Dear design office,

We sell automation from a catalogue to small and medium machine shops. Many ask for a robot that loads one machine from stacks of parts. Please design a floor-standing six-axis handling robot with its hand and a small stacking table. We expect to sell 400 a year. It is a mid-priced product: cost matters, but so do years of two-shift work.

The robot carries 8 kg at the tool flange, hand included, with the centre of mass up to 100 mm in front of the flange. Its reach is 1,389 mm from the vertical axis to the wrist centre, to suit our cell layouts. It should serve at least 300° around itself, turn its three main axes at 110°/s or more, and return to a taught point within 0.1 mm.

The first work is a cast motor end shield: 0.95 kg, 130 mm square, 162.5 mm over its notched corners, stacking at 31 mm. The corner notches are 22 mm wide, with centres on a 168 mm circle. The table holds at least a dozen. The hand must take a finished part out of the machine and put a raw one in without returning to the table.

The tool flange follows ISO 9409-1-50-4-M6. Our separate cabinet feeds servo motors at 220 V and gives 24 V; the shop supplies air at 6 bar.

Customers have dusty indoor floors, up to 15 mm out of level under the robot, and will not build a foundation. Floor anchors are fine. The robot's footing may take 1.5 by 1.1 m. Everything except the cabinet must stay under 500 kg, the limit of our tail lifts.

If power fails, the arm must stay up and keep hold of its part. If the control fails, a runaway main axis must not break the robot's structure.

Kind regards,
Product manager, machine tending

# The design

**What 8 kg at 1,389 mm asks**

The arm is worst loaded when it lies level and straight. I number the axes J1 to J6 from the floor.

- Reach: 170 mm shoulder offset + 560 mm lower arm + √(640² + 155²) mm to the wrist centre = 1,388.5 mm.
- Wrist: 8 kg × 9.81 × (110 + 100 mm) = 16.5 Nm about J5.
- Accuracy: 0.1 mm at 1,389 mm is 15 arc seconds at J1.
- Hand: about 3 kg by estimate, plus two parts of 0.95 kg, makes 4.9 kg of the 8 kg.

**Layout choices**

| Choice | Taken | Alternative | Why it loses |
|---|---|---|---|
| J3 motor | on the elbow | at the shoulder, with a parallel link | The link saves 8.5 kg × 9.81 × 0.56 m = 47 Nm at J2, but limits J3's swing and adds joints with play |
| J1 to J3 reducers | cycloidal | planetary | 3 arc minutes of play is 1.2 mm at full reach |
| J1 motor | 108 mm behind the axis | on the axis | It would block the cable passage, and the cables would have to wrap round the outside |
| Lower arm | on one side of the shoulder | fork on both sides | A fork needs a second bearing and closes off the J2 motor's side |
| Hand | two grippers | one | One gripper has to put the finished part down before it can fetch the raw one |
| Floor plate | 20 mm | 30 mm | 30 mm adds 101 kg and takes the station over 500 kg |

**Six drives, from the floor up**

Available torque is the lower of the reducer's rating and motor torque × ratio × efficiency (0.8 cycloidal, 0.7 strain wave).

| Axis | Needed | Motor and ratio | Available, rated |
|---|---|---|---|
| J1 | acceleration only | 6 Nm, 120:1 | 490 Nm, set by the reducer |
| J2 | about 540 Nm, estimate | 6 Nm, 121:1 | 580 Nm |
| J3 | about 170 Nm, estimate | 6 Nm, 121:1 | 245 Nm, set by the reducer |
| J4 | 18.5 Nm, with J5 bent sideways | 1.27 Nm, 80:1 | 70 Nm |
| J5 | 18.5 Nm with the wrist's own weight | 0.32 Nm, 100:1 | 22 Nm |
| J6 | 0.8 Nm with one part, 85 mm off axis | 0.32 Nm, 50:1 | 10 Nm, after the mitre pair's losses |

J2 has the least to spare. A 50:1 reducer at J5 would give only 11 Nm, so it gets 100:1. At 110°/s the J2 motor turns at 2,218 rpm, where its 6 Nm take 1.4 kW of the rated 1.5 kW.

J1 uses a 23-tooth pinion, an 85-tooth wheel and a hollow 32.54:1 reducer. The reducers' own bearings carry the three big links. Twelve M10 screws hold the lower arm by friction: 12 × 45 kN × 0.15 × 52 mm = 4.2 kNm, against a peak of 1.5 kNm.

**A slim wrist**

Both wrist motors lie crosswise in the forearm, 215 and 160 mm behind J5. Toothed belts run under the side covers. One drives J5's flat strain-wave unit. The other drives a shaft on the J5 axis, then a mitre pair and J6. Bending J5 therefore also turns J6's input, which the controller has to correct.

**Iron near the floor, aluminium beyond the elbow**

At 400 a year, sand castings repay their patterns and laser-cut sheet needs no press tools.

| Pieces | Material | Process | What it asks of the shape |
|---|---|---|---|
| Base | cast iron | sand cast, milled | draft, stock on joint faces |
| Turret, lower arm | ductile iron | sand cast with cores, milled | core openings, later plugged or used |
| Elbow housing, forearm, wrist body, side covers and caps | aluminium A356 | sand cast, milled | draft, rounded corners |
| Cable hood | PA12 | powder printed | no draft |
| Shafts, cable tube, tool flange | C45 | turned | stepped round forms |
| J1 pinion and wheel | 16MnCr5 | hobbed, case-hardened | ground bores |
| Pulleys | aluminium 6061-T6 | turned, grooves milled | one open end for the cutter |
| Hand plate, fingers | aluminium 6061-T6 | laser cut, drilled | flat |
| Floor plate, brackets, motor plates, finger pads | S235 | laser cut, some bent | one thickness each |
| Hub covers, box cover | DC01 | laser cut, box folded | bend reliefs in the box |
| Stop block | S355 | laser cut, drilled | left soft |
| Table frame | S235 | sawn, laser cut, welded | square joints |

Weight in the lower arm sits close to J2, so it can be iron, which is over twice as stiff as aluminium. Beyond the elbow every kilogram works on a long lever.

Motors, reducers, bearings, belts, seals, valves, grippers and connectors are bought.

**Cables through two turning axes**

The harness rises through a tube on J1, 36 mm wide inside its end bushes, and twists over 400 mm: 170° / 0.4 m = 425° a metre. On J4 it twists over 412 mm, or 437° a metre. The chosen encoder cable is rated for 456°. Between turret and elbow, one unbroken conduit follows the lower arm. The gripper hoses run outside, from valves on the elbow.

**Runaway and power failure**

All six motors have brakes. The valves' springs leave the grippers shut, but without air the part drops. Before release each gripper needs closing springs that give every jaw more than 9.3 N / (2 × 0.5) = 9.3 N, by a margin still to be worked out for facings wet with coolant. They add weight to the hand, and it must be checked that the air can still open the jaws against them. The model doesn't have these springs yet.

J1's stop pin meets a tongue that reaches in through the base. Peak drive torque gives 1,225 Nm / 128 mm = 9.6 kN, and 9.6 kN × 46 mm on the 24 × 16 mm root is 287 MPa, below S355's yield. A full-speed run-on, about 240 J by estimate, bends the tongue: 17 kN × 14 mm. If the motor still pushes, it is 240 J / (17 − 9.6 kN) = 32 mm; tongue and pin must be shown to hold there, or be made stronger. At 17 kN the pin sees 325 MPa, so its C45 must be ordered quenched and tempered (430 MPa); normalised, it yields at 305 MPa. The block unscrews from outside. J2 and J3 meet polyurethane buffers 2° beyond their travel.

**Hand and table**

The grippers sit at 45° on one plate. Their facings open to 174 mm and shut to 94 mm, which takes the part over its corners or its flats. Each jaw gives 45 N. With dry rubber at 0.5 friction, two jaws hold 45 N against the part's 9.3 N. Wet with coolant, they need a friction of 9.3 N / (2 × 45 N) = 0.1 even at rest, which has to be measured.

Eight 20 mm pins guide four stacks. Their straight 146 mm takes four parts each, so 16 in all. Notches in the hand plate pass the pins with 4 mm to spare.

**Assembly and service**

1. Bolt the J1 reducer into the turret, set the turret on the base, and fit cable tube and J1 motor.
2. Add the J2 drive, the lower arm and the bench-built elbow, then lay the arm's harness.
3. Add forearm, wrist body, wrist drives and belts. Plug in the wrist harness and close the covers.
4. Level the plate on its four hollow screws, anchor through them, and lift the robot on by three eyes. Bolt it down, then fit the hand and its air hoses.

Slots tension all three belts. Notches, gauge holes and a zero plate mark each axis's zero.

**Check against the brief**

| Target | Verdict |
|---|---|
| 8 kg, centre 100 mm out | To be tested; J2 has about 7% to spare by estimate. Its load must be worked out from weighed links; above 580 Nm it needs a larger drive |
| 1,389 mm reach | Met: 1,388.5 mm, rounded |
| 300° around | Met: 340° |
| 110°/s on main axes | Met on motor power; cycle to be tested |
| 0.1 mm return | To be tested from one side. Missed from both sides at full reach: 0.24 mm of play at the J1 gears gives 0.12 mm. The controller therefore brings J1 to every taught point from the same side. Coming from the other, J1 first swings 2° past, above the stack or outside the machine, and returns, which costs about 0.3 s |
| A dozen parts | Met: 16 |
| Exchange in one visit | Met: two grippers 170 mm apart, for parts 162.5 mm across |
| Tool flange | Met: four M6 on 50 mm, 31.5 mm recess |
| 220 V, 24 V, 6 bar | Met: motors for 220 V, brakes and valves for 24 V, grippers for 6 bar |
| 15 mm floor error | Met under the robot: 20.5 mm between the levellers' extremes. The table has no levellers; slotted steel shims for up to 15 mm under each foot must come in its box, and aren't in the model yet |
| Footing 1.5 × 1.1 m | Met: 1.34 × 0.96 m. No foundation, but the pull on the four M12 anchors is still to be worked out |
| Under 500 kg | To be weighed. The pieces sum to about 439 kg, 22 kg over the first plan, and the table's shims add up to 4 kg |
| Power failure | Arm: to be tested on its six brakes; J2's must hold over 540 Nm / 121 = 4.5 Nm. Part: held while air pressure lasts, missed once it is gone |
| Runaway | To be tested, after sums for J1's tongue under power, the castings that hold tongue and pin, and the J2 and J3 buffers |
| Dust, two-shift life | To be tested, once the reducers' hours are worked out for the real cycle |
| Middle price | Not costed; the parts list must be priced first |

**Trade-offs still open**

- With this hand on, J5 is held to ±105° by software alone. J4 to J6 have no solid stops. A runaway there can tear cables and hoses: unless the buyer's cabinet can cut the drives at the limits, stops are needed.
- The conduit loop at the elbow flexes more than is usual at one end of J3, so it needs inspection, and more length if it bends tighter than the conduit allows.
- At two stacks the idle gripper must point away from the table's middle. At the low layers of the front stacks the hose rests on the stack behind, so it must be tied higher.

design.py (build123d, millimetres) builds the pieces and their assembly, and ends with product, the parts list, where each made piece names the folder of its shop programs. Its other words: bodies: what moves as one, the first standing still; joins: how the copies of a body hold; joints: a tree, each at 0 in the pose drawn; couples: gears, screws, belts and cables; order: each copy with the way it comes from, and how far; show: about six seconds of the product at work; stands: false if it is held, hung or bolted down; mounted: what a wall, door or bench holds; yearly: how many are made in a year; spec: the ratings, loads, sizes and flows of such a product; drives: what moves each axis; tools: tool points with their payload; harnesses: wires and cables with their ends, holds and runs, cut to length. Part 1 of 5:

FILE: design.py
"""Six-axis handling robot, 8 kg payload and 1389 mm reach, with a double gripper, on its floor plate beside a stacking table.

Each link has its own frame: x forward, y to the robot's left, z up, with the lower arm upright and the forearm level."""
import functools
import math
from bisect import bisect
from collections import namedtuple
from itertools import accumulate

from build123d import *


# ---------------------------------------------------------------- Axes
SHOULDER_X, SHOULDER_Z = 170, 515
ARM_LENGTH, ELBOW_RISE, FOREARM_REACH, FLANGE_REACH = 560, 155, 640, 110
POSE = {"J1": -6, "J2": 23.5, "J3": 11.5, "J4": 0, "J5": 55, "J6": -6}
RANGE = {"J1": (-170, 170), "J2": (-85, 120), "J3": (-155, 80), "J4": (-180, 180), "J5": (-135, 135), "J6": (-360, 360)}
HAND_LIMIT = 105  # RANGE is the bare robot's; with the double gripper on, the controller's tool data keep J5 within this, clear of forearm and hoses
OVERRUN = 2  # degrees from each end of J2 and J3 to its buffer

# ---------------------------------------------------------------- Shop sizes
DRAFT, STOCK, LEAD_IN = 1.5, 3, 0.5
EDGE_BREAK = 0.4  # on the cut edges that a hand meets; small pieces are tumbled instead
SLIP, RUN = 0.03, 0.06  # what a spigot and a running journal are under their bores
PRESS = 0.02  # what an N7 seat is under its bearing
PITCH = {3: 0.5, 4: 0.7, 5: 0.8, 6: 1, 8: 1.25, 10: 1.5, 12: 1.75, 16: 2, 20: 2.5, 24: 3, 32: 1.5}
CLEAR = {3: 3.4, 4: 4.5, 5: 5.5, 6: 6.6, 8: 9, 10: 11, 16: 18}
CAP_HEAD = {3: (5.5, 2.5), 4: (7, 3), 5: (8.5, 4), 6: (10, 5), 8: (13, 6), 10: (16, 8), 12: (18, 10), 16: (24, 14)}
KEYS, KEY_PLAY = {8: (3, 5.2), 14: (5, 9), 22: (6, 13.5), 50: (5, 27)}, 0.3  # DIN 6885 keys by shaft, as on the servo motors: width, and height of the top over the axis
# Beside a round dowel or a spigot stands a diamond pin. Its head is that much under size, and takes up d x under / (2 x land) of error in their distance.
Diamond = namedtuple("Diamond", "d height shank root under land")
FOOT_DIAMOND, SMALL_DIAMOND = Diamond(10, 13.5, 6, 12, RUN, 1.5), Diamond(4, 6.5, 3, 6, SLIP, 0.8)
NOTCH_WIDTH, NOTCH_DEPTH, GAUGE_PIN = 6, 2, 6  # an axis is at zero when its two notches, or at J2 its two pin holes, are in line

# ---------------------------------------------------------------- Bought drives
Motor = namedtuple("Motor", "side body cap cap_d flange spigot lip circle bolt shaft reach key")
MOTOR_130 = Motor(130, 122, 40, 84, 14, 110, 5, 145, 8, 22, 50, 32)
MOTOR_60 = Motor(60, 112, 23, 54, 8, 50, 3, 70, 5, 14, 30, 20)
MOTOR_40 = Motor(40, 80, 18, 37, 6, 30, 2.5, 46, 4, 8, 25, 18)
SHAFT_SHOULDER = 8
STATOR_130, ROTOR_130, STACK_130, AIR_GAP, END_TURNS = 116, 71, 50, 0.5, 8  # the rated 6 Nm ask 15 kPa of this air gap, which a shut motor bears for good
Cycloid = namedtuple("Cycloid", "spigot flange thick lead out circle bolts bolt out_d out_circle out_bolts out_bolt bore o_ring")
RV_J1 = Cycloid(193, 222, 30, 17, 51, 208, 8, 8, 176, 140, 9, 10, 66, 100)
RV_J2 = Cycloid(153, 183, 24, 18, 52, 168, 16, 8, 136, 104, 12, 10, 42, 50)
RV_J3 = Cycloid(113, 133, 22, 16, 46, 123, 16, 5, 96, 72, 9, 8, 42, 50)
CORD, MOTOR_O_RING, CASE_GROOVE, CASE_GROOVE_Z = 2, 116, 1.5, -3.2
Wave = namedtuple("Wave", "flange thick spigot circle bolts bolt out out_d out_circle out_bolts out_bolt")
WAVE_J4 = Wave(142, 17, 115, 132, 12, 5, 40, 100, 84, 8, 5)
WAVE_J5 = Wave(86, 8, 70, 78, 8, 4, 22, 54, 24, 6, 5)
WAVE_J6 = Wave(70, 10, 40, 78, 4, 5, 36, 50, 22, 6, 4)
MODULE, PINION_TEETH, WHEEL_TEETH, BACKLASH = 2, 23, 85, 0.12
MITRE_MODULE, MITRE_TEETH, MITRE_BACK, MITRE_SHIM, J6_SHOULDER_X = 1.25, 20, 25, 0.5, 43
BELT_PITCH, BELT_WIDTH, BELT_BACK, PITCH_LINE = 5, 9, 1.7, 0.57  # HTD 5M
GROOVE_DEPTH, GROOVE_ROOT, GROOVE_TIP, GROOVE_FLARE = 2.16, 1.56, 0.48, 7  # HTD 5M groove: depth, radii, and the lean of each flank
PULLEY_WIDTH, PULLEY_RIM, PULLEY_HUB, PULLEY_WASHER, END_GAP = 13, 1.5, 7, (14, 1.5), 0.3
Pulley = namedtuple("Pulley", "teeth bore hub")
WRIST_MOTOR_PULLEY, WRIST_PULLEY, J4_MOTOR_PULLEY, J4_PULLEY = Pulley(20, 8, 23), Pulley(20, 8, 0), Pulley(30, 14, 30), Pulley(48, 50, 66)
Buffer = namedtuple("Buffer", "d height stud reach")
J2_BUFFER, J3_BUFFER = Buffer(40, 25, 8, 12), Buffer(25, 20, 6, 10)

# ---------------------------------------------------------------- Floor plate and table
PLATE_LENGTH, PLATE_WIDTH, PLATE_THICK, PLATE_TOP, LEVELLER_SPAN = 1340, 960, 20, 60, (1140, 852)
TABLE_AT, TABLE_SIZE, TABLE_TOP, TABLE_THICK = (-24, -1060), (454, 406), 472, 10
LEG, RAIL, TUBE_WALL, RAIL_Z, TABLE_FOOT = 50, 40, 3, 110, (110, 70, 8)
STACK_PITCH, STACKS, PIN_SPAN, PIN_D, PIN_HEIGHT = (196, 208), (3, 3, 4, 2), 168, 20, 172
END_CAP, END_CAP_HEIGHT = 130, 31

# ---------------------------------------------------------------- Base
FOOT, FOOT_THICK, FOOT_BOLTS, DRUM_R, DRUM_TOP, DRUM_WALL = 324, 26, 280, 160, 251, 8
DECK_UNDER, DECK_TOP, DECK_WEB = 186, 207, 16
PANEL_X, PANEL_Z, PANEL_SIZE, PANEL_THICK, PANEL_WINDOW = -184, 98, (190, 136), 5, (156, 104)
TUBE_D, TUBE_PILOT, TUBE_BORE, TUBE_TOP = 48, 52, 42, 332
BRIDGE_Z, BRIDGE_SPAN, ROOT_X = 50, 260, -72
DRAIN_ANGLE, DRAIN_Z, DRAIN_FACE, SUMP_R = -100, 196, 154, 34
STOP_FACE_X, STOP_Z, STOP_THICK, STOP_NOTCH = -182, 240, 16, 56
STOP_BAR, STOP_PILOT, STOP_TONGUE, STOP_REACH = (26, 120), 8, (24, 16), 67  # the tongue is that wide at its root and tip
BOARD_SIZE, BOARD_HOLES, BOARD_THICK, BOARD_GAP = (84, 62), (74, 52), 1.6, 7

# ---------------------------------------------------------------- Turret
SKIRT_R, SKIRT_Z, SKIRT_TOP = 192, 255, 276
CHEEK_IN, CHEEK_OUT, LIFT_PAD_Y, EYE_Z = 117, 130, 158, 408
TUB_FLOOR, PLATFORM_Z, WHEEL_Z, WHEEL_WIDTH = 328, 335, 284, 14
STOP_D, STOP_ROOT, STOP_SHANK = 20, 30, 23
TUBE_SEAL, TUBE_SEAL_Z, SEAL_THROAT = (TUBE_D, 62, 8), 320, 56
GUARD_D, GUARD_BORE, GUARD_SPIGOT, GUARD_Z, TIE_BAR_Z = 70, 60, 68, 329, 450
J1_OFFSET = MODULE * (PINION_TEETH + WHEEL_TEETH) / 2
BARREL_R, BARREL_END, J2_CASE_Y, J2_MOTOR_Y = 109, -70, -48, 20
# Rows: height, rear, front, right, left, fullness, parting
NECK_ROWS = [(270, 30, 164, -122, 122, 2.4, 0), (300, 36, 152, -114, 104, 2.6, 0), (340, 44, 168, -92, 56, 3, 0), (385, 52, 208, -69, 26, 3.6, 0),
             (430, 60, 246, -66, 19, 4, 0), (490, 70, 270, -65, 17, 4, 0)]
NECK_BLEND_ROWS = [(z, 60, front, right, left, 2.1, 0) for z, front, right, left in ((271, 177, -124, 122), (276, 171, -123, 121), (280, 164, -121, 119), (287, 157, -116, 111), (296, 150, -110, 100))]

# ---------------------------------------------------------------- Lower arm
ARM_PARTING, ARM_INNER, ARM_WALL, TRUSS_DEPTH, CORE_PLUG = -108, -96, 8, 11, 40
Hub = namedtuple("Hub", "r rim web outer recess well cover")
SHOULDER_HUB, ELBOW_HUB = Hub(105, -72, -116, -132, 190, 128, 156), Hub(84, -64, -102, -130, 140, 94, 122)
ARM_ROWS = [(z, -half, half, outer, ARM_INNER, 6, ARM_PARTING) for z, half, outer in
            ((45, 86, -126), (85, 80, -138), (140, 69, -162), (210, 58, -168), (300, 52, -166), (400, 53, -158), (470, 61, -143), (530, 70, -126))]
TRUSS, RIB = (165, 211, 257, 303, 349, 395, 441), 9
COVER_THICK = 2

# ---------------------------------------------------------------- Elbow
J3_CASE_Y, J3_MOTOR_Y, J3_BARREL_R, J3_BARREL_END = -42, 5, 83, -62
ELBOW_HALF, ELBOW_WALL, ELBOW_SIDE, ELBOW_DECK = 83, 8, 85, 248
ELBOW_REAR, ELBOW_NOSE, COLLAR_R, COLLAR_FACE, J4_CASE_X = -100, 232, 80, 256, 200
BOX_X, BOX_Z, BOX_SHEET, BOX_BEND = (-48, 195), (236, 328), 1.5, 2
DECK_REAR, ELBOW_ROOF, BOX_REAR_EDGE = -72, ELBOW_DECK - 14, ELBOW_DECK + 1
PLUG_SHEET, PLUG_LEG, FORK_LEG = 2, (76, 48), (36, 66)  # width and depth of the plug bracket's legs
BOX_HALF = ELBOW_SIDE + 0.3 + BOX_SHEET
J4_CENTRES, J4_MOTOR_X, J4_BELT_X, BRACKET_THICK = 136.7, 138, 155, 4

# ---------------------------------------------------------------- Forearm and wrist
FORE_REAR, FORE_R, FORE_SIDE, FORK_GAP, CROTCH_R, COVER_DEPTH, COVER_WALL = -312, 48, 56, 39.5, 8, 25, 4
NECK_R, NECK_FLANGE, NECK_SEAT, NECK_CIRCLE, NECK_PILOT, NECK_WASHER = 42, 18, 16, 132, 70, (8.4, 16, 0, 1.6)
J5_CENTRES, J6_CENTRES, MOTOR_SEAT_Y, MOTOR_PLATE, BELT_Y = 215, 160, 48, (50, 86, 4), 60
WRIST_R, WRIST_HALF, WRIST_STEP, NOSE_HALF, NOSE_X, TRUNNION_SPIGOT = 45, 38, 14, 37, 62, 34
J5_CASE_Y, TRUNNION_END, GEAR_SCREW_Z = 50, -57, 20
BRACKET_WIDTH, BUSH_HOLE, TRUNK_BUSH_HOLE, BRANCH_BUSH_HOLE, LEAD_HOLE = 28, 16, 28, 24, 18
TRUNK_BORE, BRANCH_BORE, WRIST_BORE, RISER_BORE, LEAD_BORE = 17, 14.5, 9, 8, 4.5  # of the bushes, by the bundles that they grip

# ---------------------------------------------------------------- Hand
HAND_PLATE, GRIPPER_OFFSET, GRIPPER_BODY = (254, 112, 12), 60, (52, 84, 36)
FINGER, FINGER_SPAN, FINGER_TOP, JAW_THICK, PAD = (45, 106, 10), 160, 16, 10, (34, 46, 6)
JAW_OPEN, JAW_SHUT = -15, 25  # each jaw from where it is drawn: the facings open to 174 and shut to 94
FACING_LENGTH, FACING_THICK = 32, 2
PIN_ROOM = 4  # between the hand plate and the guide pin that it passes on its way down a stack


# ================================================================ Places and features
UP, DOWN, LEFT, RIGHT, FRONT, REAR = (0, 0, 1), (0, 0, -1), (0, 1, 0), (0, -1, 0), (1, 0, 0), (-1, 0, 0)
FLIP = Rot(180, 0, 0)


def at(x, y, z, way=UP):
    """A place whose z looks that way."""
    return Plane((x, y, z), x_dir=LEFT if abs(way[0]) == 1 else FRONT, z_dir=way).location


def ring(place, circle, count, first=0):
    return [place * Rot(0, 0, first + 360 * k / count) * Pos(circle / 2, 0) for k in range(count)]


def grid(place, xs, ys):
    return [place * Pos(x, y) for x in xs for y in ys]


def both(span):
    return -span / 2, span / 2


def lifted(places, height):
    return [p * Pos(0, 0, height) for p in places]


def placed(shape, places):
    return [place * shape for place in places]


# Machined features. A flank is a face that is milled from the side. A seat or pocket rises from its floor; a bore or hole sinks from its mouth. cored: what is open before the cut.
Seat = namedtuple("Seat", "d height places cored", defaults=[0])
Pocket = namedtuple("Pocket", "length width radius height places")
Flank = namedtuple("Flank", "length width up places")
Bore = namedtuple("Bore", "d depth places cored", defaults=[0])
Drilled = namedtuple("Drilled", "d depth places")
Reamed = namedtuple("Reamed", "d depth places")
Tapped = namedtuple("Tapped", "d depth places")


def outline(points, plane=Plane.XY):
    """A face through (u, v) corners; a third number rounds that corner."""
    corners, ends, edges = [Vector(*p[:2]) for p in points], [], []
    for k, (point, here) in enumerate(zip(points, corners)):
        back, on = (corners[k - 1] - here).normalized(), (corners[(k + 1) % len(points)] - here).normalized()
        radius, half = point[2] if len(point) > 2 else 0, math.radians(back.get_angle(on)) / 2
        ends.append([here + way * radius / math.tan(half) for way in (back, on)])
        if radius:
            edges.append(Edge.make_three_point_arc(ends[-1][0], here + (back + on).normalized() * radius * (1 / math.sin(half) - 1), ends[-1][1]))
    edges += [Edge.make_line(a[1], b[0]) for a, b in zip(ends, ends[1:] + ends[:1]) if (a[1] - b[0]).length > 1e-6]
    return Face(Wire(edges)).moved(plane.location)


def oblong(u0, u1, v0, v1, radius=0):
    return [(u0, v0, radius), (u1, v0, radius), (u1, v1, radius), (u0, v1, radius)]


def centred(length, width, radius=0):
    return oblong(*both(length), *both(width), radius)


def clipped(length, width, cut, radius=0):
    """A rectangle with its corners cut off."""
    u, v = length / 2, width / 2
    return [(*p, radius) for p in ((u - cut, -v), (u, cut - v), (u, v - cut), (u - cut, v), (cut - u, v), (-u, v - cut), (-u, cut - v), (cut - u, -v))]


def spun(profile, place=Location()):
    """A (radius, height) profile revolved about the z of a place."""
    return Solid.revolve(outline(profile, Plane.XZ), 360, Axis.Z).moved(place)


def rod(d, low, high, place=Location()):
    return Solid.make_cylinder(d / 2, high - low, Plane.XY.offset(low)).moved(place)


def slab(points, low, high, place=Location()):
    return Solid.extrude(outline(points, Plane.XY.offset(low)), (0, 0, high - low)).moved(place)


def inset(points, by):
    """An anticlockwise outline moved inward."""
    moved = []
    for k, point in enumerate(points):
        a, b, c = (Vector(*points[i % len(points)][:2]) for i in (k - 1, k, k + 1))
        first, second = (Vector(-v.Y, v.X).normalized() for v in (b - a, c - b))
        corner, radius = b + (first + second) * by / (1 + first.dot(second)), point[2] if len(point) > 2 else 0
        moved.append((corner.X, corner.Y, radius and max(radius - by * math.copysign(1, first.cross(second).Z), 0.5)))
    return moved


def drafted(points, low, high, place=Location(), angle=DRAFT):
    """A prism that has its outline on the parting, z = 0 of the place, and narrows away from it."""
    levels = [low, 0, high] if low < 0 < high else [low, high]
    wires = [outline(inset(points, abs(z) * math.tan(math.radians(angle))), Plane.XY.offset(z)).outer_wire() for z in levels]
    return Solid.make_loft(wires, True).moved(place)


def crowned(points, height, edge, place=Location(), low=0, angle=2):
    """A drafted prism with its top edge rounded."""
    prism = Solid.extrude_taper(outline(points, Plane.XY.offset(low)), (0, 0, height - low), angle)
    return prism.fillet(edge, prism.edges().group_by(Axis.Z)[-1]).moved(place)


def softened(body, axis, radius):
    """The body with the edges at both its ends along an axis rounded."""
    levels = body.edges().group_by(axis)
    return body.fillet(radius, levels[0] + levels[-1])


def cone(d, low, high, place=Location()):
    """A boss or core print of diameter d at its root, with draft."""
    return spun([(0, low), (d / 2, low), (d / 2 - abs(high - low) * math.tan(math.radians(2)), high), (0, high)], place)


def drill_point(d):
    return d / 2 * math.tan(math.radians(20))


def cutter(cut):
    """The room that one machined feature takes out."""
    if isinstance(cut, Pocket):
        return slab(centred(cut.length, cut.width, cut.radius), 0, cut.height)
    if isinstance(cut, Flank):
        return slab(centred(cut.length, cut.width), 0, 2 * STOCK)
    if isinstance(cut, Seat):
        return rod(cut.d, 0, cut.height)
    r = cut.d / 2
    if isinstance(cut, Bore):
        return spun([(0, -cut.depth), (r, -cut.depth), (r, -LEAD_IN), (r + LEAD_IN, 0), (0, 0)])
    if isinstance(cut, Tapped):
        core, floor = r - PITCH[cut.d] / 2, -cut.depth - 3 * PITCH[cut.d]
        return spun([(0, floor - drill_point(2 * core)), (core, floor), (core, -cut.depth), (r, -cut.depth), (r, 1), (0, 1)])
    if isinstance(cut, Reamed):
        return spun([(0, -cut.depth - 1 - drill_point(cut.d - 0.2)), (r - 0.1, -cut.depth - 1), (r - 0.1, -cut.depth), (r, -cut.depth), (r, 1), (0, 1)])
    return spun([(0, -cut.depth - drill_point(cut.d)), (r, -cut.depth), (r, 1), (0, 1)])


def machine(cuts):
    """Takes the features out of the part that is being built."""
    for cut in cuts:
        add(placed(cutter(cut), cut.places), mode=Mode.SUBTRACT, clean=False)


def key(shaft, length, z):
    """A round-ended key on the +x side of a shaft along z."""
    width, top = KEYS[shaft]
    return slab(centred(width, length, width / 2), top - width, top, at(0, 0, z, FRONT))


def keyway(bore, low, high):
    width, top = KEYS[bore]
    return slab(oblong(0, top + KEY_PLAY, *both(width)), low, high)


def zero_notch(face, radius, length):
    """A half-round notch in a rim of that radius, on the +y side of a joint face and that far back from it."""
    return Pocket(NOTCH_WIDTH, 12, NOTCH_WIDTH / 2, length, [face * Pos(0, radius - NOTCH_DEPTH + 6, -length)])


def full_section(x, y0, y1, z0, z1, n, mid):
    """The outline across X at x, widest at height mid and leaning in from there by twice the draft. n: 2 is an ellipse, 6 nearly square."""
    y, half, edges = (y0 + y1) / 2, (y1 - y0) / 2, []
    for high in (z1 - mid, z0 - mid):
        lean = math.tan(math.radians(2 * DRAFT)) * abs(high)
        turns = [k * math.pi / 400 for k in range(401)]
        rise = [abs(math.sin(t)) ** (2 / n) if 0 < k < 400 else 0 for k, t in enumerate(turns)]
        fine = [Vector(x, y + (half - lean * r) * math.copysign(abs(math.cos(t)) ** (2 / n), math.cos(t)), mid + high * r) for t, r in zip(turns, rise)]
        run = [0, *accumulate((b - a).length for a, b in zip(fine, fine[1:]))]
        spots = [(bisect(run, s := run[-1] * k / 12) - 1, s) for k in range(1, 12)]
        points = [fine[0], *(fine[i] + (fine[i + 1] - fine[i]) * ((s - run[i]) / (run[i + 1] - run[i])) for i, s in spots), fine[-1]]
        ways = [Vector(0, -lean, way * high).normalized() * (run[-1] / 12) for way in (1, -1)]
        edges.append(Edge.make_spline(points, ways, parameters=list(range(13)), scale=False))
    return Wire(edges)


def even(rows, count=14):
    """Rows at even steps, on curves that pass through the given ones and never overshoot them."""
    steps = [b[0] - a[0] for a, b in zip(rows, rows[1:])]
    rates = [[(v - u) / h for u, v in zip(a, b)] for a, b, h in zip(rows, rows[1:], steps)]
    slopes = [rates[0], *([2 * p * q / (p + q) if p * q > 0 else 0 for p, q in zip(a, b)] for a, b in zip(rates, rates[1:])), rates[-1]]
    out = []
    for i in range(count):
        s, k = i * sum(steps) / (count - 1), 0
        while k < len(steps) - 1 and s > steps[k]:
            s, k = s - steps[k], k + 1
        t, h = s / steps[k], steps[k]
        out.append([(1 + 2 * t) * (1 - t) ** 2 * a + t * (1 - t) ** 2 * h * p + t * t * (3 - 2 * t) * b + t * t * (t - 1) * h * q
                    for a, b, p, q in zip(rows[k], rows[k + 1], slopes[k], slopes[k + 1])])
    return out


def limb(rows):
    """A smooth upright body through rows (z, x0, x1, y0, y1, fullness, y of the parting)."""
    return Solid.make_loft([full_section(*row) for row in even(rows)]).moved(Plane((0, 0, 0), x_dir=UP, z_dir=LEFT).location)


def involute(module, teeth, thinned):
    """(radius, half angle) of a tooth at its root, at the foot and middle of its flank, and at its tip."""
    pitch, pressure = module * teeth / 2, math.radians(20)
    base, root, tip = pitch * math.cos(pressure), pitch - 1.25 * module, pitch + module
    foot = max(base, root + 0.2 * module)

    def half(r):
        roll = math.acos(min(base / r, 1))
        return (math.pi * module / 2 - thinned) / (2 * pitch) + math.tan(pressure) - pressure - math.tan(roll) + roll

    return [(root, half(foot) + 0.1 * module / root), *((r, half(r)) for r in (foot, (foot + tip) / 2, tip))]


def gear_face(teeth):
    flank, edges = involute(MODULE, teeth, BACKLASH), []

    def side(k, way):
        return [Vector(r, 0).rotate(Axis.Z, 360 * k / teeth + way * math.degrees(a)) for r, a in flank]

    for k in range(teeth):
        up, down = side(k, -1), side(k, 1)
        edges += [Edge.make_line(*up[:2]), Edge.make_three_point_arc(*up[1:]), Edge.make_line(up[3], down[3]),
                  Edge.make_three_point_arc(*down[:0:-1]), Edge.make_line(down[1], down[0]), Edge.make_line(down[0], side(k + 1, -1)[0])]
    return Face(Wire(edges))


# ---------------------------------------------------------------- The links' frames
BASE = Pos(0, 0, PLATE_TOP) * Rot(0, 0, -90)
TURRET = BASE * Rot(0, 0, POSE["J1"])
SHOULDER = Pos(SHOULDER_X, 0, SHOULDER_Z)
ARM = TURRET * SHOULDER * Rot(0, POSE["J2"], 0)
ELBOW = ARM * Pos(0, 0, ARM_LENGTH) * Rot(0, POSE["J3"], 0)
FOREARM = ELBOW * Pos(FOREARM_REACH, 0, ELBOW_RISE) * Rot(POSE["J4"], 0, 0)
WRIST = FOREARM * Rot(0, POSE["J5"], 0)
TOOL = WRIST * at(FLANGE_REACH, 0, 0, FRONT) * Rot(0, 0, POSE["J6"])
TABLE = Pos(*TABLE_AT, 0)


def on_j2(y, way=RIGHT):
    return at(SHOULDER_X, y, SHOULDER_Z, way)


def on_j4(x, way=FRONT):
    return at(x, 0, ELBOW_RISE, way)


def motor_bolts(place, motor):
    return ring(place, motor.circle, 4, 45)


def case_bolts(place, unit):
    return ring(place, unit.circle, unit.bolts, 0 if unit is WAVE_J5 else 180 / unit.bolts)


def out_bolts(place, unit):
    return ring(place, unit.out_circle, unit.out_bolts)


# Places on the base
FOOT_HOLES = grid(at(0, 0, FOOT_THICK - 8), both(FOOT_BOLTS), both(FOOT_BOLTS))
FOOT_DOWELS = [Pos(148 * s, -108 * s) for s in (1, -1)]
LEVELLERS = grid(at(0, 0, 0), both(LEVELLER_SPAN[0]), both(LEVELLER_SPAN[1]))
TUBE_SEAT = at(0, 0, DECK_UNDER, DOWN)
TUBE_HOLES = ring(Location(), 66, 4, 45)
PANEL = at(PANEL_X, 0, PANEL_Z, REAR) * Rot(0, 0, 180)
PANEL_HOLES = grid(Location(), both(174), (-56, 0, 56))
POWER_SOCKET, BOARD_AT, BATTERY_AT, AIR_INLET, EARTH_AT = Pos(-52, 4), Pos(32, 17), Pos(42, -36), Pos(-19, -18), Pos(-20, 42)
SIZE_6B, SIZE_10B, INSERT_BACK = 70, 83, 10  # heavy-duty bulkhead housings, by the span of their screws
POWER_HOLES, BATTERY_HOLES = grid(POWER_SOCKET, both(32), both(SIZE_10B)), grid(BATTERY_AT, both(62), [0])
BOARD_POSTS = grid(BOARD_AT, both(BOARD_HOLES[0]), both(BOARD_HOLES[1]))
SIGNAL_SOCKET_Y = 4
SIGNAL_SOCKET = BOARD_AT * Pos(0, SIGNAL_SOCKET_Y) * Rot(0, 0, 90)
SIGNAL_HOLES = grid(SIGNAL_SOCKET, both(32), both(SIZE_6B))
BRIDGE, BRIDGE_HOLES, BRIDGE_BUSHES = at(0, 0, BRIDGE_Z), grid(Location(), [0], both(BRIDGE_SPAN)), grid(Location(), (0, ROOT_X), [0])
BRIDGE_SEATS = [BRIDGE * p * at(0, 0, BRACKET_THICK, DOWN) for p in BRIDGE_HOLES]
STOP_SEAT, STOP_HOLES = at(STOP_FACE_X, 0, STOP_Z, REAR), grid(Location(), both(92), [0])
GALLERY = Rot(0, 0, DRAIN_ANGLE)
J1_DRAIN = GALLERY * at(DRAIN_FACE, 0, DRAIN_Z, FRONT)
BRACKET_HOLES = grid(Location(), [-12], both(22))
ZERO_SEAT = at(DRUM_R - 7, 0, DRUM_TOP - 24, FRONT)
DECK_HOLES = ring(at(0, 0, DECK_TOP + STOCK), 250, 4, 45)  # they hold the casting on the mill and are then plugged
DECK_DRAINS = [Rot(0, 0, a) * at(DRUM_R - 3, 0, DECK_TOP + STOCK + 3.5, FRONT) for a in both(260)]  # outward through the drum
ZERO_HOLES = grid(Location(), both(16), [0])
# Places on the turret
J1_CASE, J2_CASE = at(0, 0, SKIRT_Z, DOWN), on_j2(J2_CASE_Y)
J1_MOTOR, J2_MOTOR = at(-J1_OFFSET, 0, PLATFORM_Z, DOWN) * Rot(0, 0, -90), on_j2(J2_MOTOR_Y)
J1_STOP = at(128, 0, SKIRT_Z, DOWN)
EYE_SEATS = grid(at(-26, 0, EYE_Z), [0], both(2 * CHEEK_OUT - 30))
J2_BUFFERS = [at(172, -110, 380, FRONT), at(22, -110, 418)]  # forward and rear stop
J2_GAUGE_R = 130
TIE_BAR = at(18, 80, TIE_BAR_Z)
TIE_BAR_HOLES, TUB_BUSH = grid(Location(), [0], both(16)), Pos(-TIE_BAR.position.X, -TIE_BAR.position.Y)
BRANCH_BUSH = TUB_BUSH * Pos(32, -50)  # it keeps the arm's branch out of the lower arm's way
TUB_HOLES = grid(at(0, 0, SKIRT_TOP + 8), (-100, 84), both(204))  # they hold the casting on the mill and are then plugged; the tub drains at its open rear
CHEEK_PORT = at(69, 2 - CHEEK_OUT, 366, RIGHT)
SKIRT_MARKS = [Rot(0, 0, a) * at(SKIRT_R, 0, SKIRT_Z + 8, FRONT) for a in both(5)]
TURRET_NIPPLES = [at(-30, 76, TUB_FLOOR - 2), at(SHOULDER_X, -14, SHOULDER_Z + BARREL_R - 3)]
J1_VENT = at(-30, -76, TUB_FLOOR - 2)  # lets the air out at the first filling
SKIRT_PLUG = at(-136, 94, SKIRT_TOP + 18)  # shuts the dry hollow under the skirt
# Places on the lower arm
HUB_WEBS = [at(0, SHOULDER_HUB.web, 0, RIGHT), at(0, ELBOW_HUB.web, ARM_LENGTH, RIGHT)]
CLAMP_SEATS = [at(0, -170, z, RIGHT) for z in (205, 235)]
CORE_HOLES = [at(0, y, z, RIGHT) for y, z in ((-167, 167), (-166, 345))]
J2_DOGS = [(SHOULDER * Rot(0, end + way * OVERRUN, 0)).inverse() * seat * Pos(0, 0, J2_BUFFER.height) for seat, end, way in zip(J2_BUFFERS, RANGE["J2"][::-1], (1, -1))]
J3_BLOCK_HALF, J3_STOP_R, J3_STOP_Y, J3_LUG_TOP = 20, 96, -81, 93
CLAMP_HOLES, CLAMP_RISE, CONDUIT = grid(Location(), both(44), [0]), 16, 22
# Places on the elbow
J3_CASE, J3_MOTOR, J4_CASE = at(0, J3_CASE_Y, 0, RIGHT), at(0, J3_MOTOR_Y, 0, RIGHT), on_j4(J4_CASE_X)
# Each J3 buffer faces the arm's stop block at one end of the travel. The frames have x along the block and z toward the arm.
J3_STOPS = [(Rot(0, 90 - end - way * OVERRUN, 0) * at(J3_STOP_R, 0, 0, RIGHT) * Pos(0, way * (J3_BLOCK_HALF + J3_BUFFER.height)), way) for end, way in zip(RANGE["J3"], (-1, 1))]
J3_BUFFERS = [frame * at(0, 0, -J3_STOP_Y, (0, -way, 0)) for frame, way in J3_STOPS]
J4_MOTOR = at(J4_MOTOR_X, 0, ELBOW_RISE + J4_CENTRES, FRONT) * Rot(0, 0, 90)
J4_BRACKET = at(J4_MOTOR_X, 0, ELBOW_DECK)
J4_BRACKET_HOLES = grid(Location(), (-42, -22), both(82))
VALVE_SEAT = at(52, -58, ELBOW_DECK)
VALVE_HOLES = grid(Location(), both(56), [0])
# Two brackets hang under the deck; their frames have z downward
ELBOW_BRACKET, ELBOW_BRACKET_HOLES = at(-53, 0, ELBOW_ROOF, DOWN) * Rot(0, 0, 180), grid(Location(), [-15], (0, 45))
ROLL_BUSH, TURN_BUSH = (at(BRACKET_THICK, y, ELBOW_ROOF - ELBOW_RISE - rise, FRONT) for y, rise in ((0, 0), (45, 30)))
PLUG_BRACKET, PLUG_BRACKET_HOLES = at(0, 0, ELBOW_ROOF, DOWN), grid(Location(), (28, 56), [20])
PLUG_FOLD, FORK_FOLD = Pos(10, -18) * Rot(0, 0, -90), Pos(72, 45)
FORK_BUSH, RISER_BUSH = FORK_FOLD * at(PLUG_SHEET, 0, 48, FRONT), at(-12, 36, 0, DOWN)
# Behind the side cap the leads of J3, J5 and J6 part from the arm's harness at latched plug pairs: the plug, and its place along and down the bracket's leg
PAIRS = {"m3": ("Mini-Fit 2x3", 24, 38), "e3": ("Micro-Fit 2x4", 0, 38), "m5": ("Micro-Fit 2x3", -24, 20), "e5": ("Micro-Fit 2x4", 0, 20),
         "m6": ("Micro-Fit 2x3", -24, 38), "e6": ("Micro-Fit 2x4", 24, 20)}
PAIR_SEATS = {name: PLUG_FOLD * at(PLUG_SHEET, along, down, FRONT) for name, (_, along, down) in PAIRS.items()}
ROOF_HOLES = [frame * p * at(0, 0, ELBOW_ROOF - ELBOW_DECK, DOWN) for frame, holes in ((ELBOW_BRACKET, ELBOW_BRACKET_HOLES), (PLUG_BRACKET, PLUG_BRACKET_HOLES)) for p in holes]
# The robot is lifted with J2 at 0 and J3 at 80, on a three-leg sling from the turret's two eyes and this one, which then looks up.
ELBOW_EYE = at(ELBOW_REAR, 0, ELBOW_DECK - 11, REAR)
REAR_CAP, REAR_CAP_HOLES = on_j4(ELBOW_REAR, REAR), ring(Location(), 98, 4, 45)
SIDE_CAP, SIDE_CAP_SIZE = at(-6, ELBOW_SIDE, 186, LEFT), (132, 94, 38)
SIDE_CAP_HOLES = grid(Location(), [0], both(74))
HOOD, HOOD_SIZE = at(128, -ELBOW_SIDE, 178, RIGHT), (124, 108)
HOOD_HOLES = [Pos(-52, 44), Pos(52, 44), Pos(52, -44)]
HOOD_SNOUT, HOOD_WALL = Pos(-58, -70) * Rot(0, 0, -35), 4
HOOD_PORT = HOOD_SNOUT * at(0, 0, 68, RIGHT)
BOX_HOLES = [at(x, way[1] * ELBOW_SIDE, BOX_Z[0] + 6, way) for x in (-34, 70) for way in (LEFT, RIGHT)]
HOSE_PORT, SPARE_PORT = at(BOX_X[1], -48, 276, FRONT), at(BOX_X[1], 46, 276, FRONT)
ELBOW_NIPPLE = at(0, -22, 3 - J3_BARREL_R, DOWN)
ELBOW_HOLES = grid(at(SIDE_CAP.position.X, -J3_LUG_TOP, 172, RIGHT), both(60), [0])  # they hold the casting on the mill and are then plugged
LUG_HOLE = at(100, J3_BARREL_END + 2, 59, RIGHT)  # holds it too
SHAFT_HOLES = ring(Location(), 44, 3)
# Places on the forearm and wrist
NECK_X = COLLAR_FACE - FOREARM_REACH
NECK_HOLES = [Rot(0, 0, middle + a) * Pos(NECK_CIRCLE / 2, 0) for middle in (90, 270) for a in (-34, -18, 18, 34)]  # a straight driver passes over and under the forearm
J4_DOWEL, J5_DOWEL, J6_DOWEL = Rot(0, 0, 22.5) * Pos(WAVE_J4.out_circle / 2, 0), Pos(-22, 0), Rot(0, 0, -45) * Pos(20, 0)
J5_CASE, J6_CASE = at(0, J5_CASE_Y, 0, RIGHT), at(NOSE_X, 0, 0, FRONT)
J5_MOTOR, J6_MOTOR = at(-J5_CENTRES, MOTOR_SEAT_Y, 0, LEFT), at(-J6_CENTRES, -MOTOR_SEAT_Y, 0, RIGHT)
MOTOR_PLATE_HOLES = grid(Location(), both(26), both(77))
SIDE_COVERS = [at(0, FORE_SIDE, 0, LEFT), at(0, -FORE_SIDE, 0, RIGHT)]
SIDE_COVER_HOLES = grid(Location(), (-268, -114, -42), both(76))
FORE_BRACKET = at(-285, MOTOR_SEAT_Y + BRACKET_THICK, 0, RIGHT)
FORE_BUSH = at(BRACKET_THICK, 0, MOTOR_SEAT_Y + BRACKET_THICK, FRONT)
TRUNNION_SEAT, TRUNNION_HOLES = at(0, -WRIST_HALF, 0, RIGHT), ring(Location(), 42, 4, 45)
J6_PLUG = at(0, WAVE_J6.flange / 2, 7, LEFT)
WRIST_NIPPLE, WRIST_OUTLET = at(36, 0, 1 - NOSE_HALF, DOWN), at(0, -12, 3 - WRIST_R, DOWN)  # grease crosses the mitre gears from one to the other
# Places on the hand. The flange is ISO 9409-1-50-4-M6.
FLANGE_THICK = FLANGE_REACH - NOSE_X - WAVE_J6.out
FLANGE_D, FLANGE_RECESS, FLANGE_HOLES, FLANGE_DOWEL = 63, 31.5, ring(Location(), 50, 4), ring(Location(), 50, 1, 135)
GRIPPERS = [Pos(s * GRIPPER_OFFSET, s * GRIPPER_OFFSET, HAND_PLATE[2]) for s in (1, -1)]
RECESS_DEPTH, FLANGE_SCREW_Z = 6, -8.5  # the screw heads lie under the recess's floor
GRIPPER_HOLES, GRIPPER_DOWELS = grid(Location(), both(34), both(50)), grid(Location(), [0], both(50))
JAWS = [g * Rot(0, 0, a) for g in GRIPPERS for a in (0, 180)]
HOSE_CLIP, CLIP_EYE = at(88, 50, 0, DOWN) * Rot(0, 0, 23), at(13, 0, 7, LEFT)
FINGER_SEAT = at(0, FINGER_SPAN / 2, FINGER_TOP - HAND_PLATE[2], LEFT)
FINGER_HOLES, PAD_HOLES = grid(Location(), both(26), (-12, -31)), grid(Location(), both(20), [-64])


# ================================================================ Castings
# Each casting is its outer form less its cores, with stock on the faces that its list of cuts then machines.
@functools.cache
def base_form():
    lean, top, inner, foot = DRUM_TOP * math.tan(math.radians(1.1)), DRUM_TOP + STOCK, DRUM_R - DRUM_WALL, centred(FOOT + 2, FOOT + 2, 14)
    with BuildPart() as form:
        add(drafted(foot, 0, FOOT_THICK + STOCK, Pos(0, 0, -STOCK)))
        revolve(outline([(0, 10), (DRUM_R, 10), (DRUM_R - lean, top), (0, top)], Plane.XZ), Axis.Z)
        add(spun([(0, 10), (DRUM_R + 12, 10), (DRUM_R + 12, FOOT_THICK - 0.5), (DRUM_R, FOOT_THICK, 8), (DRUM_R - 2, FOOT_THICK + 14), (0, FOOT_THICK + 14)]) & drafted(foot, 0, 50, Pos(0, 0, -STOCK)))  # blend
        add(crowned(oblong(PANEL_X - 5.5, -100, *both(PANEL_SIZE[0] + 20), 12), PANEL_Z + 80, 6, low=-STOCK, angle=1.1))  # connector box
        add(drafted(oblong(PANEL_X - 5, -120, *both(STOP_BAR[1] + 14), 10), 0, top + STOCK, Pos(0, 0, -STOCK), 1.1))  # seat of the J1 stop block
        revolve(outline([(0, DECK_TOP + STOCK), (inner - lean - 2, DECK_TOP + STOCK, 6), (inner - lean, top), (0, top)], Plane.XZ), Axis.Z, mode=Mode.SUBTRACT)
    return form.part


@functools.cache
def base_cores():
    """The room under the deck and the window behind the connector plate, less the tie bridge's two bosses and the rib round the grease gallery."""
    inner, web = DRUM_R - DRUM_WALL, DECK_TOP + STOCK - DECK_WEB
    with BuildPart() as room:
        revolve(outline([(0, -30), (inner - 1, -30), (inner, -STOCK), (inner - 4, web, 10), (114, web, 10), (96, DECK_UNDER - STOCK, 10), (0, DECK_UNDER - STOCK)], Plane.XZ), Axis.Z)
        add(drafted(oblong(PANEL_X + 9, -90, *both(PANEL_WINDOW[0] + 20), 12), -26, PANEL_Z + 69, Pos(0, 0, -STOCK)))
        add(slab(centred(*PANEL_WINDOW, 11), -25, 15, PANEL))
        add(drafted(oblong(PANEL_X + 9, 4 - DRUM_R, *both(STOP_BAR[1] - 12), 6), 0, 62, Pos(0, 0, STOP_Z - 80)))
        add([slab(oblong(-12, 12, BRIDGE_SPAN / 2 - 11, DRUM_R + 10, 10), 0, 24, Rot(0, 0, turn) * BRIDGE * Pos(0, 0, BRACKET_THICK - STOCK)) for turn in (0, 180)], mode=Mode.SUBTRACT)
        add(slab(oblong(60, DRUM_R, -12, 12), DECK_UNDER - STOCK, DECK_TOP, GALLERY), mode=Mode.SUBTRACT)
    return [room.part]


BASE_CUTS = [
    Pocket(FOOT + 80, FOOT + 20, 0, STOCK + 1, [at(-15, 0, 0, DOWN)]),
    Pocket(60, 24, 6, 6, [at(145, 80, 6, DOWN)]),  # outlet of the connector room
    Reamed(10, 14, [p * FLIP for p in FOOT_DOWELS]),
    Seat(RV_J1.out_circle + 26, STOCK + 1, [TUBE_SEAT]),
    Seat(TUBE_PILOT + 5.4, 0.8 * CORD, lifted([TUBE_SEAT], -0.8 * CORD)),
    Tapped(4, 9, [TUBE_SEAT * p for p in TUBE_HOLES]),
    Pocket(40, 30, 8, STOCK + 1, BRIDGE_SEATS),
    Tapped(6, 12, BRIDGE_SEATS),
    Seat(2 * DRUM_R + 4, STOCK + 1, [at(0, 0, DRUM_TOP)], 2 * DRUM_R - 40),
    Seat(RV_J1.spigot + 12, STOCK + 1, [at(0, 0, DECK_TOP)]),
    Bore(RV_J1.out_d, 3, [at(0, 0, DECK_TOP)]),
    Bore(TUBE_PILOT, 19, [at(0, 0, DECK_TOP - 3)]),
    Drilled(CLEAR[10], 19, out_bolts(at(0, 0, DECK_TOP - 3), RV_J1)),
    Seat(28, 9, FOOT_HOLES),
    Drilled(CLEAR[16], FOOT_THICK - 7, FOOT_HOLES),
    Flank(PANEL_SIZE[0] + 24, 184, DOWN, [PANEL * Pos(0, -10)]),
    Pocket(18, 70, 8, 35 + STOCK, [at(ZERO_SEAT.position.X + 9, 0, DRUM_TOP - 35)]),
    Pocket(70, STOP_BAR[1] + 20, 0, STOCK + 1, [at(-DRUM_R, 0, DRUM_TOP)]),
    Flank(STOP_BAR[1] + 16, 36, UP, [STOP_SEAT]),
    Pocket(76, STOP_NOTCH, 8, DRUM_TOP - STOP_Z + STOP_THICK / 2 + 1, [at(-DRUM_R, 0, STOP_Z - STOP_THICK / 2)]),
    Pocket(24, 14, 6, DECK_TOP - DRAIN_Z + 3, [GALLERY * at(SUMP_R, 0, DRAIN_Z - 5.5)]),  # sump under the J1 reducer, inside its O-ring
    Pocket(18, 70, 8, DRUM_TOP - DRAIN_Z + 13, [GALLERY * at(DRAIN_FACE + 9, 0, DRAIN_Z - 12)]),
]
# Spent grease leaves the J1 reducer at its lowest point, by the sump and a gallery drilled through the deck
BASE_JIGS = [Tapped(10, DECK_WEB, DECK_HOLES), Drilled(6, 20, DECK_DRAINS), Tapped(5, 10, [ZERO_SEAT * p for p in ZERO_HOLES]), Tapped(4, 9, [PANEL * p for p in PANEL_HOLES]),
             Tapped(8, 21, [STOP_SEAT * p for p in STOP_HOLES]), Tapped(12, 16, [J1_DRAIN]), Drilled(10, DRAIN_FACE - SUMP_R - 3, [J1_DRAIN])]


def make_base():
    with BuildPart() as base:
        add(base_form())
        add(base_cores(), mode=Mode.SUBTRACT)
        machine(BASE_CUTS + BASE_JIGS)
    return base.part


SIDE_VIEW = at(0, 0, 0, RIGHT)  # outlines in x and z, drawn along y
CHEEK = [(-122, 268), (116, 268), (112, 388, 14), (4, EYE_Z + 4, 10), (-48, EYE_Z + 4, 8), (-56, 400, 6), (-84, 400, 10), (-122, 352, 12)]


@functools.cache
def turret_form():
    with BuildPart() as form:
        revolve(outline([(0, SKIRT_Z - 7), (SKIRT_R, SKIRT_Z - 7), (SKIRT_R, SKIRT_TOP - 4, 5), (SKIRT_R - 13, SKIRT_TOP - 3, 2), (SKIRT_R - 16, SKIRT_TOP, 3),
                         (0, SKIRT_TOP + 10)], Plane.XZ), Axis.Z)
        add(drafted(oblong(-200, 200, SKIRT_Z - 5.5, 300), -200, 200, SIDE_VIEW, 1.1), mode=Mode.INTERSECT)
        add(softened(drafted(CHEEK, -CHEEK_OUT, CHEEK_OUT, SIDE_VIEW, 1.1), Axis.Y, 4))
        add([crowned(centred(96, 90, 7), LIFT_PAD_Y - CHEEK_OUT, 3, at(-2, way[1] * CHEEK_OUT, 350, way), -2) for way in (LEFT, RIGHT)])
        add(drafted(oblong(-190, -60, 266, PLATFORM_Z + STOCK + 2, 4), -84, 84, SIDE_VIEW) & rod(2 * SKIRT_R - 18, 260, 350))
        add(drafted(centred(24, 80, 3), 0, TIE_BAR.position.Y + 18, at(TIE_BAR.position.X, 0, TIE_BAR_Z - 35, LEFT), 1.1))  # head of the tie bar's pillar
        add([limb(NECK_ROWS), limb(NECK_BLEND_ROWS)])
        end = BARREL_END - STOCK
        barrel = spun([(0, end), (BARREL_R - 2, end), (BARREL_R, 0), (BARREL_R - 4, 52), (0, 52)], on_j2(0, LEFT))
        add(barrel - slab([(25, 380), (70, 380), (70, 640), (56, 640), (25, SHOULDER_Z + 50, 60)], 0, 300, at(0, 0, 0, FRONT)))
        add(drafted(centred(26, 60, 9), 0, 24, at(SHOULDER_X, -45, SHOULDER_Z + BARREL_R + 4, RIGHT)))  # zero lug
        front, rear = (seat.position for seat in J2_BUFFERS)
        add(crowned([(100, 318, 9), (front.X + 5, 350, 9), (front.X + 5, 403, 9), (100, 403, 9)], 146, 4, SIDE_VIEW, 40))  # lug under the shoulder
        add(drafted(oblong(rear.X - 23, rear.X + 23, 380, rear.Z + 5, 4), 0, CHEEK_OUT, SIDE_VIEW, 1.1))  # boss of the rear buffer
        add(drafted(centred(26, 30, 4), 0, SKIRT_PLUG.position.Y + 11, at(SKIRT_PLUG.position.X, 0, SKIRT_PLUG.position.Z - 11, LEFT), 1.1))
    return form.part

@functools.cache
def turret_cores():
    """The tub between the cheeks with the hollow of the neck, and the gear chamber."""
    with BuildPart() as tub:
        add([slab(oblong(-215, 100, -CHEEK_IN, CHEEK_IN, 14), SKIRT_TOP + 8, 440), slab(oblong(-10, 46, -20, CHEEK_IN - 14), 430, TIE_BAR_Z + 14)])
        add(slab([(27, 440), (27, 366, 30), (CHEEK_IN - 1, 366, 18), (CHEEK_IN - 1, 440)], 60, 125, at(0, 0, 0, FRONT)))
        add(spun([(0, 270), (106, 270), (106, TUB_FLOOR, 14), (0, TUB_FLOOR)]), mode=Mode.SUBTRACT)
        add([slab(oblong(-210, -38, -84, 84, 8), 270, PLATFORM_Z + STOCK), rod(GUARD_D + 14, 270, PLATFORM_Z + STOCK)], mode=Mode.SUBTRACT)
        add(slab([(44, 270), (130, 270), (130, 450), (62, 450)], -22, 68, SIDE_VIEW), mode=Mode.SUBTRACT)
        add([rod(28, -50, 10, p) for p in EYE_SEATS], mode=Mode.SUBTRACT)
        add(slab(centred(18, 34, 6), TUB_FLOOR - 7 - TIE_BAR.position.Z, STOCK, TIE_BAR), mode=Mode.SUBTRACT)
        add([slab(centred(48, 44, 12), -22, 10, J2_BUFFERS[1]), slab(centred(30, 26), -20, 10, SKIRT_PLUG)], mode=Mode.SUBTRACT)
        add(slab([(30, 334), (144, 334, 12), (222, 436), (30, 436)], -6, 50, SIDE_VIEW) - rod(200, -60, 60, on_j2(0)))
        add(slab(oblong(70, 138, 284, 345, 8), -6, 50, SIDE_VIEW) - rod(208, 0, 318) - rod(2 * STOP_D, -STOP_ROOT - 12, 0, J1_STOP))
        add(slab(oblong(-38, 34, 316, 362, 10), 12 - LIFT_PAD_Y, LIFT_PAD_Y - 12, SIDE_VIEW) - rod(214, 0, 400))
    with BuildPart() as chamber:
        add(spun([(118, 230), (176, 230), (176, SKIRT_Z + 11, 5), (118, SKIRT_Z + 14, 5)]))
        add(spun(oblong(118, 168, 240, 308, 5)) & slab(oblong(-180, 0, -70, 70), 240, 308))
        add([slab(oblong(0, 200, -20, 20), 220, 280), rod(78, 220, 310, Pos(-J1_OFFSET, 0))], mode=Mode.SUBTRACT)
        add(spun([(0, 215), (140, 215), (140, 235), (RV_J1.spigot / 2 - STOCK, 235), (RV_J1.spigot / 2 - STOCK, 272), (88, 272), (88, 301, 4), (22, 301),
                  (22, PLATFORM_Z + STOCK), (0, PLATFORM_Z + STOCK)]))
        add(rod(48, 272, 324, Pos(-J1_OFFSET, 0)))
    shoulder = spun([(0, -100), (89, -100), (89, J2_CASE_Y - STOCK), (72, J2_CASE_Y - STOCK), (70, -4, 10), (19, -4), (19, J2_MOTOR_Y + STOCK), (84, J2_MOTOR_Y + STOCK),
                     (84, 80), (0, 80)], on_j2(0, LEFT))
    return [tub.part, chamber.part, shoulder]


def motor_seat_cuts(face, wall):
    """Spigot, lip seal and screws of a 130 mm motor on the joint's axis. The throat is cut with the reducer's seat, and is the datum of the rest."""
    return [Bore(MOTOR_130.spigot, 6, [face], 38), Bore(55, 12, lifted([face], -6), 38), Seat(46, wall - 15, [face * Pos(0, 0, -16) * FLIP], 38),
            Tapped(8, 18, motor_bolts(face, MOTOR_130))]


TURRET_CUTS = [
    Seat(2 * SKIRT_R + 6, STOCK + 3, [J1_CASE], RV_J1.spigot - 10),
    Bore(RV_J1.spigot, 20, [J1_CASE], RV_J1.spigot - 2 * STOCK),
    Seat(182, 29, [at(0, 0, 304, DOWN)], 44),
    Bore(78 - PRESS, 10.2, [at(0, 0, 304, DOWN)], 44),
    Seat(72, 3, [at(0, 0, 317, DOWN)], 44),
    Seat(SEAL_THROAT, 23, [at(0, 0, PLATFORM_Z + 5, DOWN)], 44),
    Tapped(8, 12, case_bolts(J1_CASE, RV_J1)),
    Reamed(STOP_D, STOP_ROOT, [J1_STOP]),
    Pocket(162, 176, 8, 4, [at(-J1_OFFSET - 7, 0, PLATFORM_Z)]),
    Seat(GUARD_D + 18, 4, [at(0, 0, PLATFORM_Z)], SEAL_THROAT),
    Bore(GUARD_SPIGOT, PLATFORM_Z - GUARD_Z, [at(0, 0, PLATFORM_Z)], SEAL_THROAT),
    Bore(TUBE_SEAL[1], GUARD_Z - TUBE_SEAL_Z, [at(0, 0, GUARD_Z)], SEAL_THROAT),  # the seal goes in from above, its lip toward the grease
    Bore(MOTOR_130.spigot, 6, [J1_MOTOR * FLIP]),
    Seat(56, 61, lifted([J1_MOTOR * FLIP], -67)),
    Tapped(8, 18, motor_bolts(J1_MOTOR * FLIP, MOTOR_130)),
    Seat(J2_BUFFER.d + 26, 6, J2_BUFFERS[1:]),
    Seat(34, 5, EYE_SEATS),
    Tapped(10, 20, EYE_SEATS),
    Pocket(24, 40, 8, STOCK, [TIE_BAR]),
    Tapped(4, 9, [TIE_BAR * p for p in TIE_BAR_HOLES]),
    Seat(16, 4, [*TURRET_NIPPLES, J1_VENT, SKIRT_PLUG]),
    Tapped(6, 8, TURRET_NIPPLES),
    Tapped(8, 11, [J1_VENT, SKIRT_PLUG]),
    Drilled(5, 40, [*TURRET_NIPPLES, J1_VENT]),
    Drilled(6, 30, [SKIRT_PLUG]),
    Pocket(22, 84, 10, 60, [at(J2_BUFFERS[0].position.X + 11, -88, 376, RIGHT)]),
    Reamed(GAUGE_PIN, 25, [at(SHOULDER_X, -69, SHOULDER_Z + J2_GAUGE_R, RIGHT)]),
    Seat(2 * BARREL_R + 4, STOCK, [on_j2(BARREL_END)], 176),
    Seat(RV_J2.flange + 3, J2_CASE_Y - BARREL_END, [J2_CASE], 142),
    Bore(RV_J2.spigot, RV_J2.lead + 2, [J2_CASE], 140),
    Tapped(8, 17, case_bolts(J2_CASE, RV_J2)),
    Seat(43, STOCK, [CHEEK_PORT]),
    Tapped(32, 12, [CHEEK_PORT]),
    Seat(174, 33, [on_j2(J2_MOTOR_Y, LEFT)], 38),
    *motor_seat_cuts(on_j2(J2_MOTOR_Y, LEFT), 24),
]
TURRET_JIGS = [Tapped(10, 18, TUB_HOLES), Tapped(5, 9, SKIRT_MARKS), Tapped(J2_BUFFER.stud, J2_BUFFER.reach + 2, J2_BUFFERS)]


def make_turret():
    with BuildPart() as turret:
        add(turret_form())
        for core in turret_cores():
            add(core, mode=Mode.SUBTRACT)
        machine(TURRET_CUTS + TURRET_JIGS)
    return turret.part


def arm_row(z, column):
    low, high = next((a, b) for a, b in zip(ARM_ROWS, ARM_ROWS[1:]) if z <= b[0])
    return low[column] + (high[column] - low[column]) * (z - low[0]) / (high[0] - low[0])


@functools.cache
def lower_arm_form():
    with BuildPart() as form:
        add(limb(ARM_ROWS))
        add(drafted([(-34, 90, 4), (34, 90, 4), (22, 158, 8), (-22, 158, 8)], 0, 32, at(0, ARM_PARTING + 2, 0, LEFT) * Rot(0, 0, 180), 4))  # zero block
        for hub, z in ((SHOULDER_HUB, 0), (ELBOW_HUB, ARM_LENGTH)):
            rim, outer, floor, axis = hub.rim + STOCK, hub.outer - STOCK, hub.web + 24, at(0, 0, z, LEFT)
            add(spun([(0, outer), (hub.r - 2, outer, 20), (hub.r, ARM_PARTING), (hub.r - 2, rim), (0, rim)], axis))
            add([cone(hub.recess - 2 * STOCK, rim, floor, axis), cone(hub.well - 2 * STOCK, outer, min(hub.web - STOCK, ARM_PARTING - 1), axis)], mode=Mode.SUBTRACT)
        add([drafted(centred(62, 24, 8), 0, 15, p * Pos(0, 0, -12)) for p in CLAMP_SEATS])
        add([cone(CORE_PLUG + 10, -12, STOCK - 1, p) for p in CORE_HOLES])
        add(drafted(oblong(*both(2 * J3_BLOCK_HALF + 1), -14, 24, 4), 0, 32, at(0, ARM_PARTING + 2, ARM_LENGTH - J3_STOP_R, LEFT) * Rot(0, 0, 180)))  # J3 stop block
        for dog, edge in zip(J2_DOGS, ([(0, -19, 4), (24, -19, 20), (88, 2, 4), (0, 46, 4)], [(0, -19, 4), (28, -44, 4), (22, 40, 4), (0, 19, 4)])):
            add(drafted(edge, -12, 20, Plane((dog.position.X, ARM_PARTING, dog.position.Z), Plane(dog).z_dir, RIGHT).location))
        add(truss_pockets(), mode=Mode.SUBTRACT)
    return form.part


def truss_pockets():
    """The pockets between the diagonal ribs."""
    knots = [((-1) ** k * (arm_row(z, 2) - 7), z) for k, z in enumerate(TRUSS)]
    knots = [(-knots[0][0], knots[0][1]), *knots, (-knots[-1][0], knots[-1][1])]
    return [drafted(inset([(*p, 11) for p in knots[k:k + 3]][::(-1) ** k], RIB / 2), 0, TRUSS_DEPTH + 1, at(0, ARM_INNER + 1, 0, RIGHT), 4) for k in range(len(TRUSS))]


@functools.cache
def lower_arm_cores():
    """Behind its ribs the arm is a closed box; the core hangs on two prints through the outer wall."""
    floor = ARM_INNER - TRUSS_DEPTH - ARM_WALL
    rows = [(z, arm_row(z, 1) + ARM_WALL + 1, arm_row(z, 2) - ARM_WALL - 1, arm_row(z, 3) + ARM_WALL, floor, 6, floor - 8) for z in (104, 140, 210, 300, 400, 468)]
    return [limb(rows).fuse(*(cone(CORE_PLUG - 4, -22, 30, p) for p in CORE_HOLES))]


def cover_holes(hub):
    return ring(Location(), hub.cover - 14, 4, 45)


def hub_cuts(hub, unit, z, out):
    inner, outer = (lambda y: at(0, y, z, LEFT)), (lambda y: at(0, y, z, RIGHT))
    return [Seat(2 * hub.r + 2, STOCK, [inner(hub.rim)], hub.recess - 10), Seat(hub.recess, hub.rim - out - 3, [inner(out + 3)]), Bore(unit.out_d, 3, [inner(out + 3)]),
            Drilled(CLEAR[unit.out_bolt], out - hub.web + STOCK + 1, out_bolts(inner(out), unit)),
            Seat(hub.cover + 6, 12, [outer(hub.outer)], hub.well - 10), Seat(hub.well, hub.web - hub.outer, [outer(hub.web)]),
            Tapped(4, 8, [outer(hub.outer) * p for p in cover_holes(hub)]), Tapped(8, out - hub.web, [outer(hub.web)])]


LOWER_ARM_CUTS = [
    *hub_cuts(SHOULDER_HUB, RV_J2, 0, J2_CASE_Y - RV_J2.out),
    *hub_cuts(ELBOW_HUB, RV_J3, ARM_LENGTH, J3_CASE_Y - RV_J3.out),
    zero_notch(at(0, ELBOW_HUB.rim, ARM_LENGTH, LEFT) * Rot(0, 0, 90), J3_BARREL_R - 1.5, 10),
    Seat(CORE_PLUG + 11, STOCK, CORE_HOLES, CORE_PLUG - 6),
    Bore(CORE_PLUG, 19, CORE_HOLES, CORE_PLUG - 6),
    Drilled(GAUGE_PIN, 12, [at(0, ARM_PARTING + 34, J2_GAUGE_R, LEFT)]),
    Pocket(70, 30, 10, STOCK + 1, CLAMP_SEATS),
    Tapped(5, 8, [seat * p for seat in CLAMP_SEATS for p in CLAMP_HOLES]),
]
LOWER_ARM_JIG = Drilled(8, 66, [at(x, arm_row(z, 3) - 2, z, RIGHT) for x, z in ((-38, 181), (39, 220), (28, 394), (-28, 426))])  # they hold the casting on the mill


def make_lower_arm():
    with BuildPart() as arm:
        add(lower_arm_form())
        add(lower_arm_cores(), mode=Mode.SUBTRACT)
        machine([*LOWER_ARM_CUTS, LOWER_ARM_JIG])
    return arm.part


def trough(half, top, radius=0):
    """The elbow's section: round under the J4 axis, square above it."""
    return [(-half, ELBOW_RISE - half, half), (half, ELBOW_RISE - half, half), (half, top, radius), (-half, top, radius)]
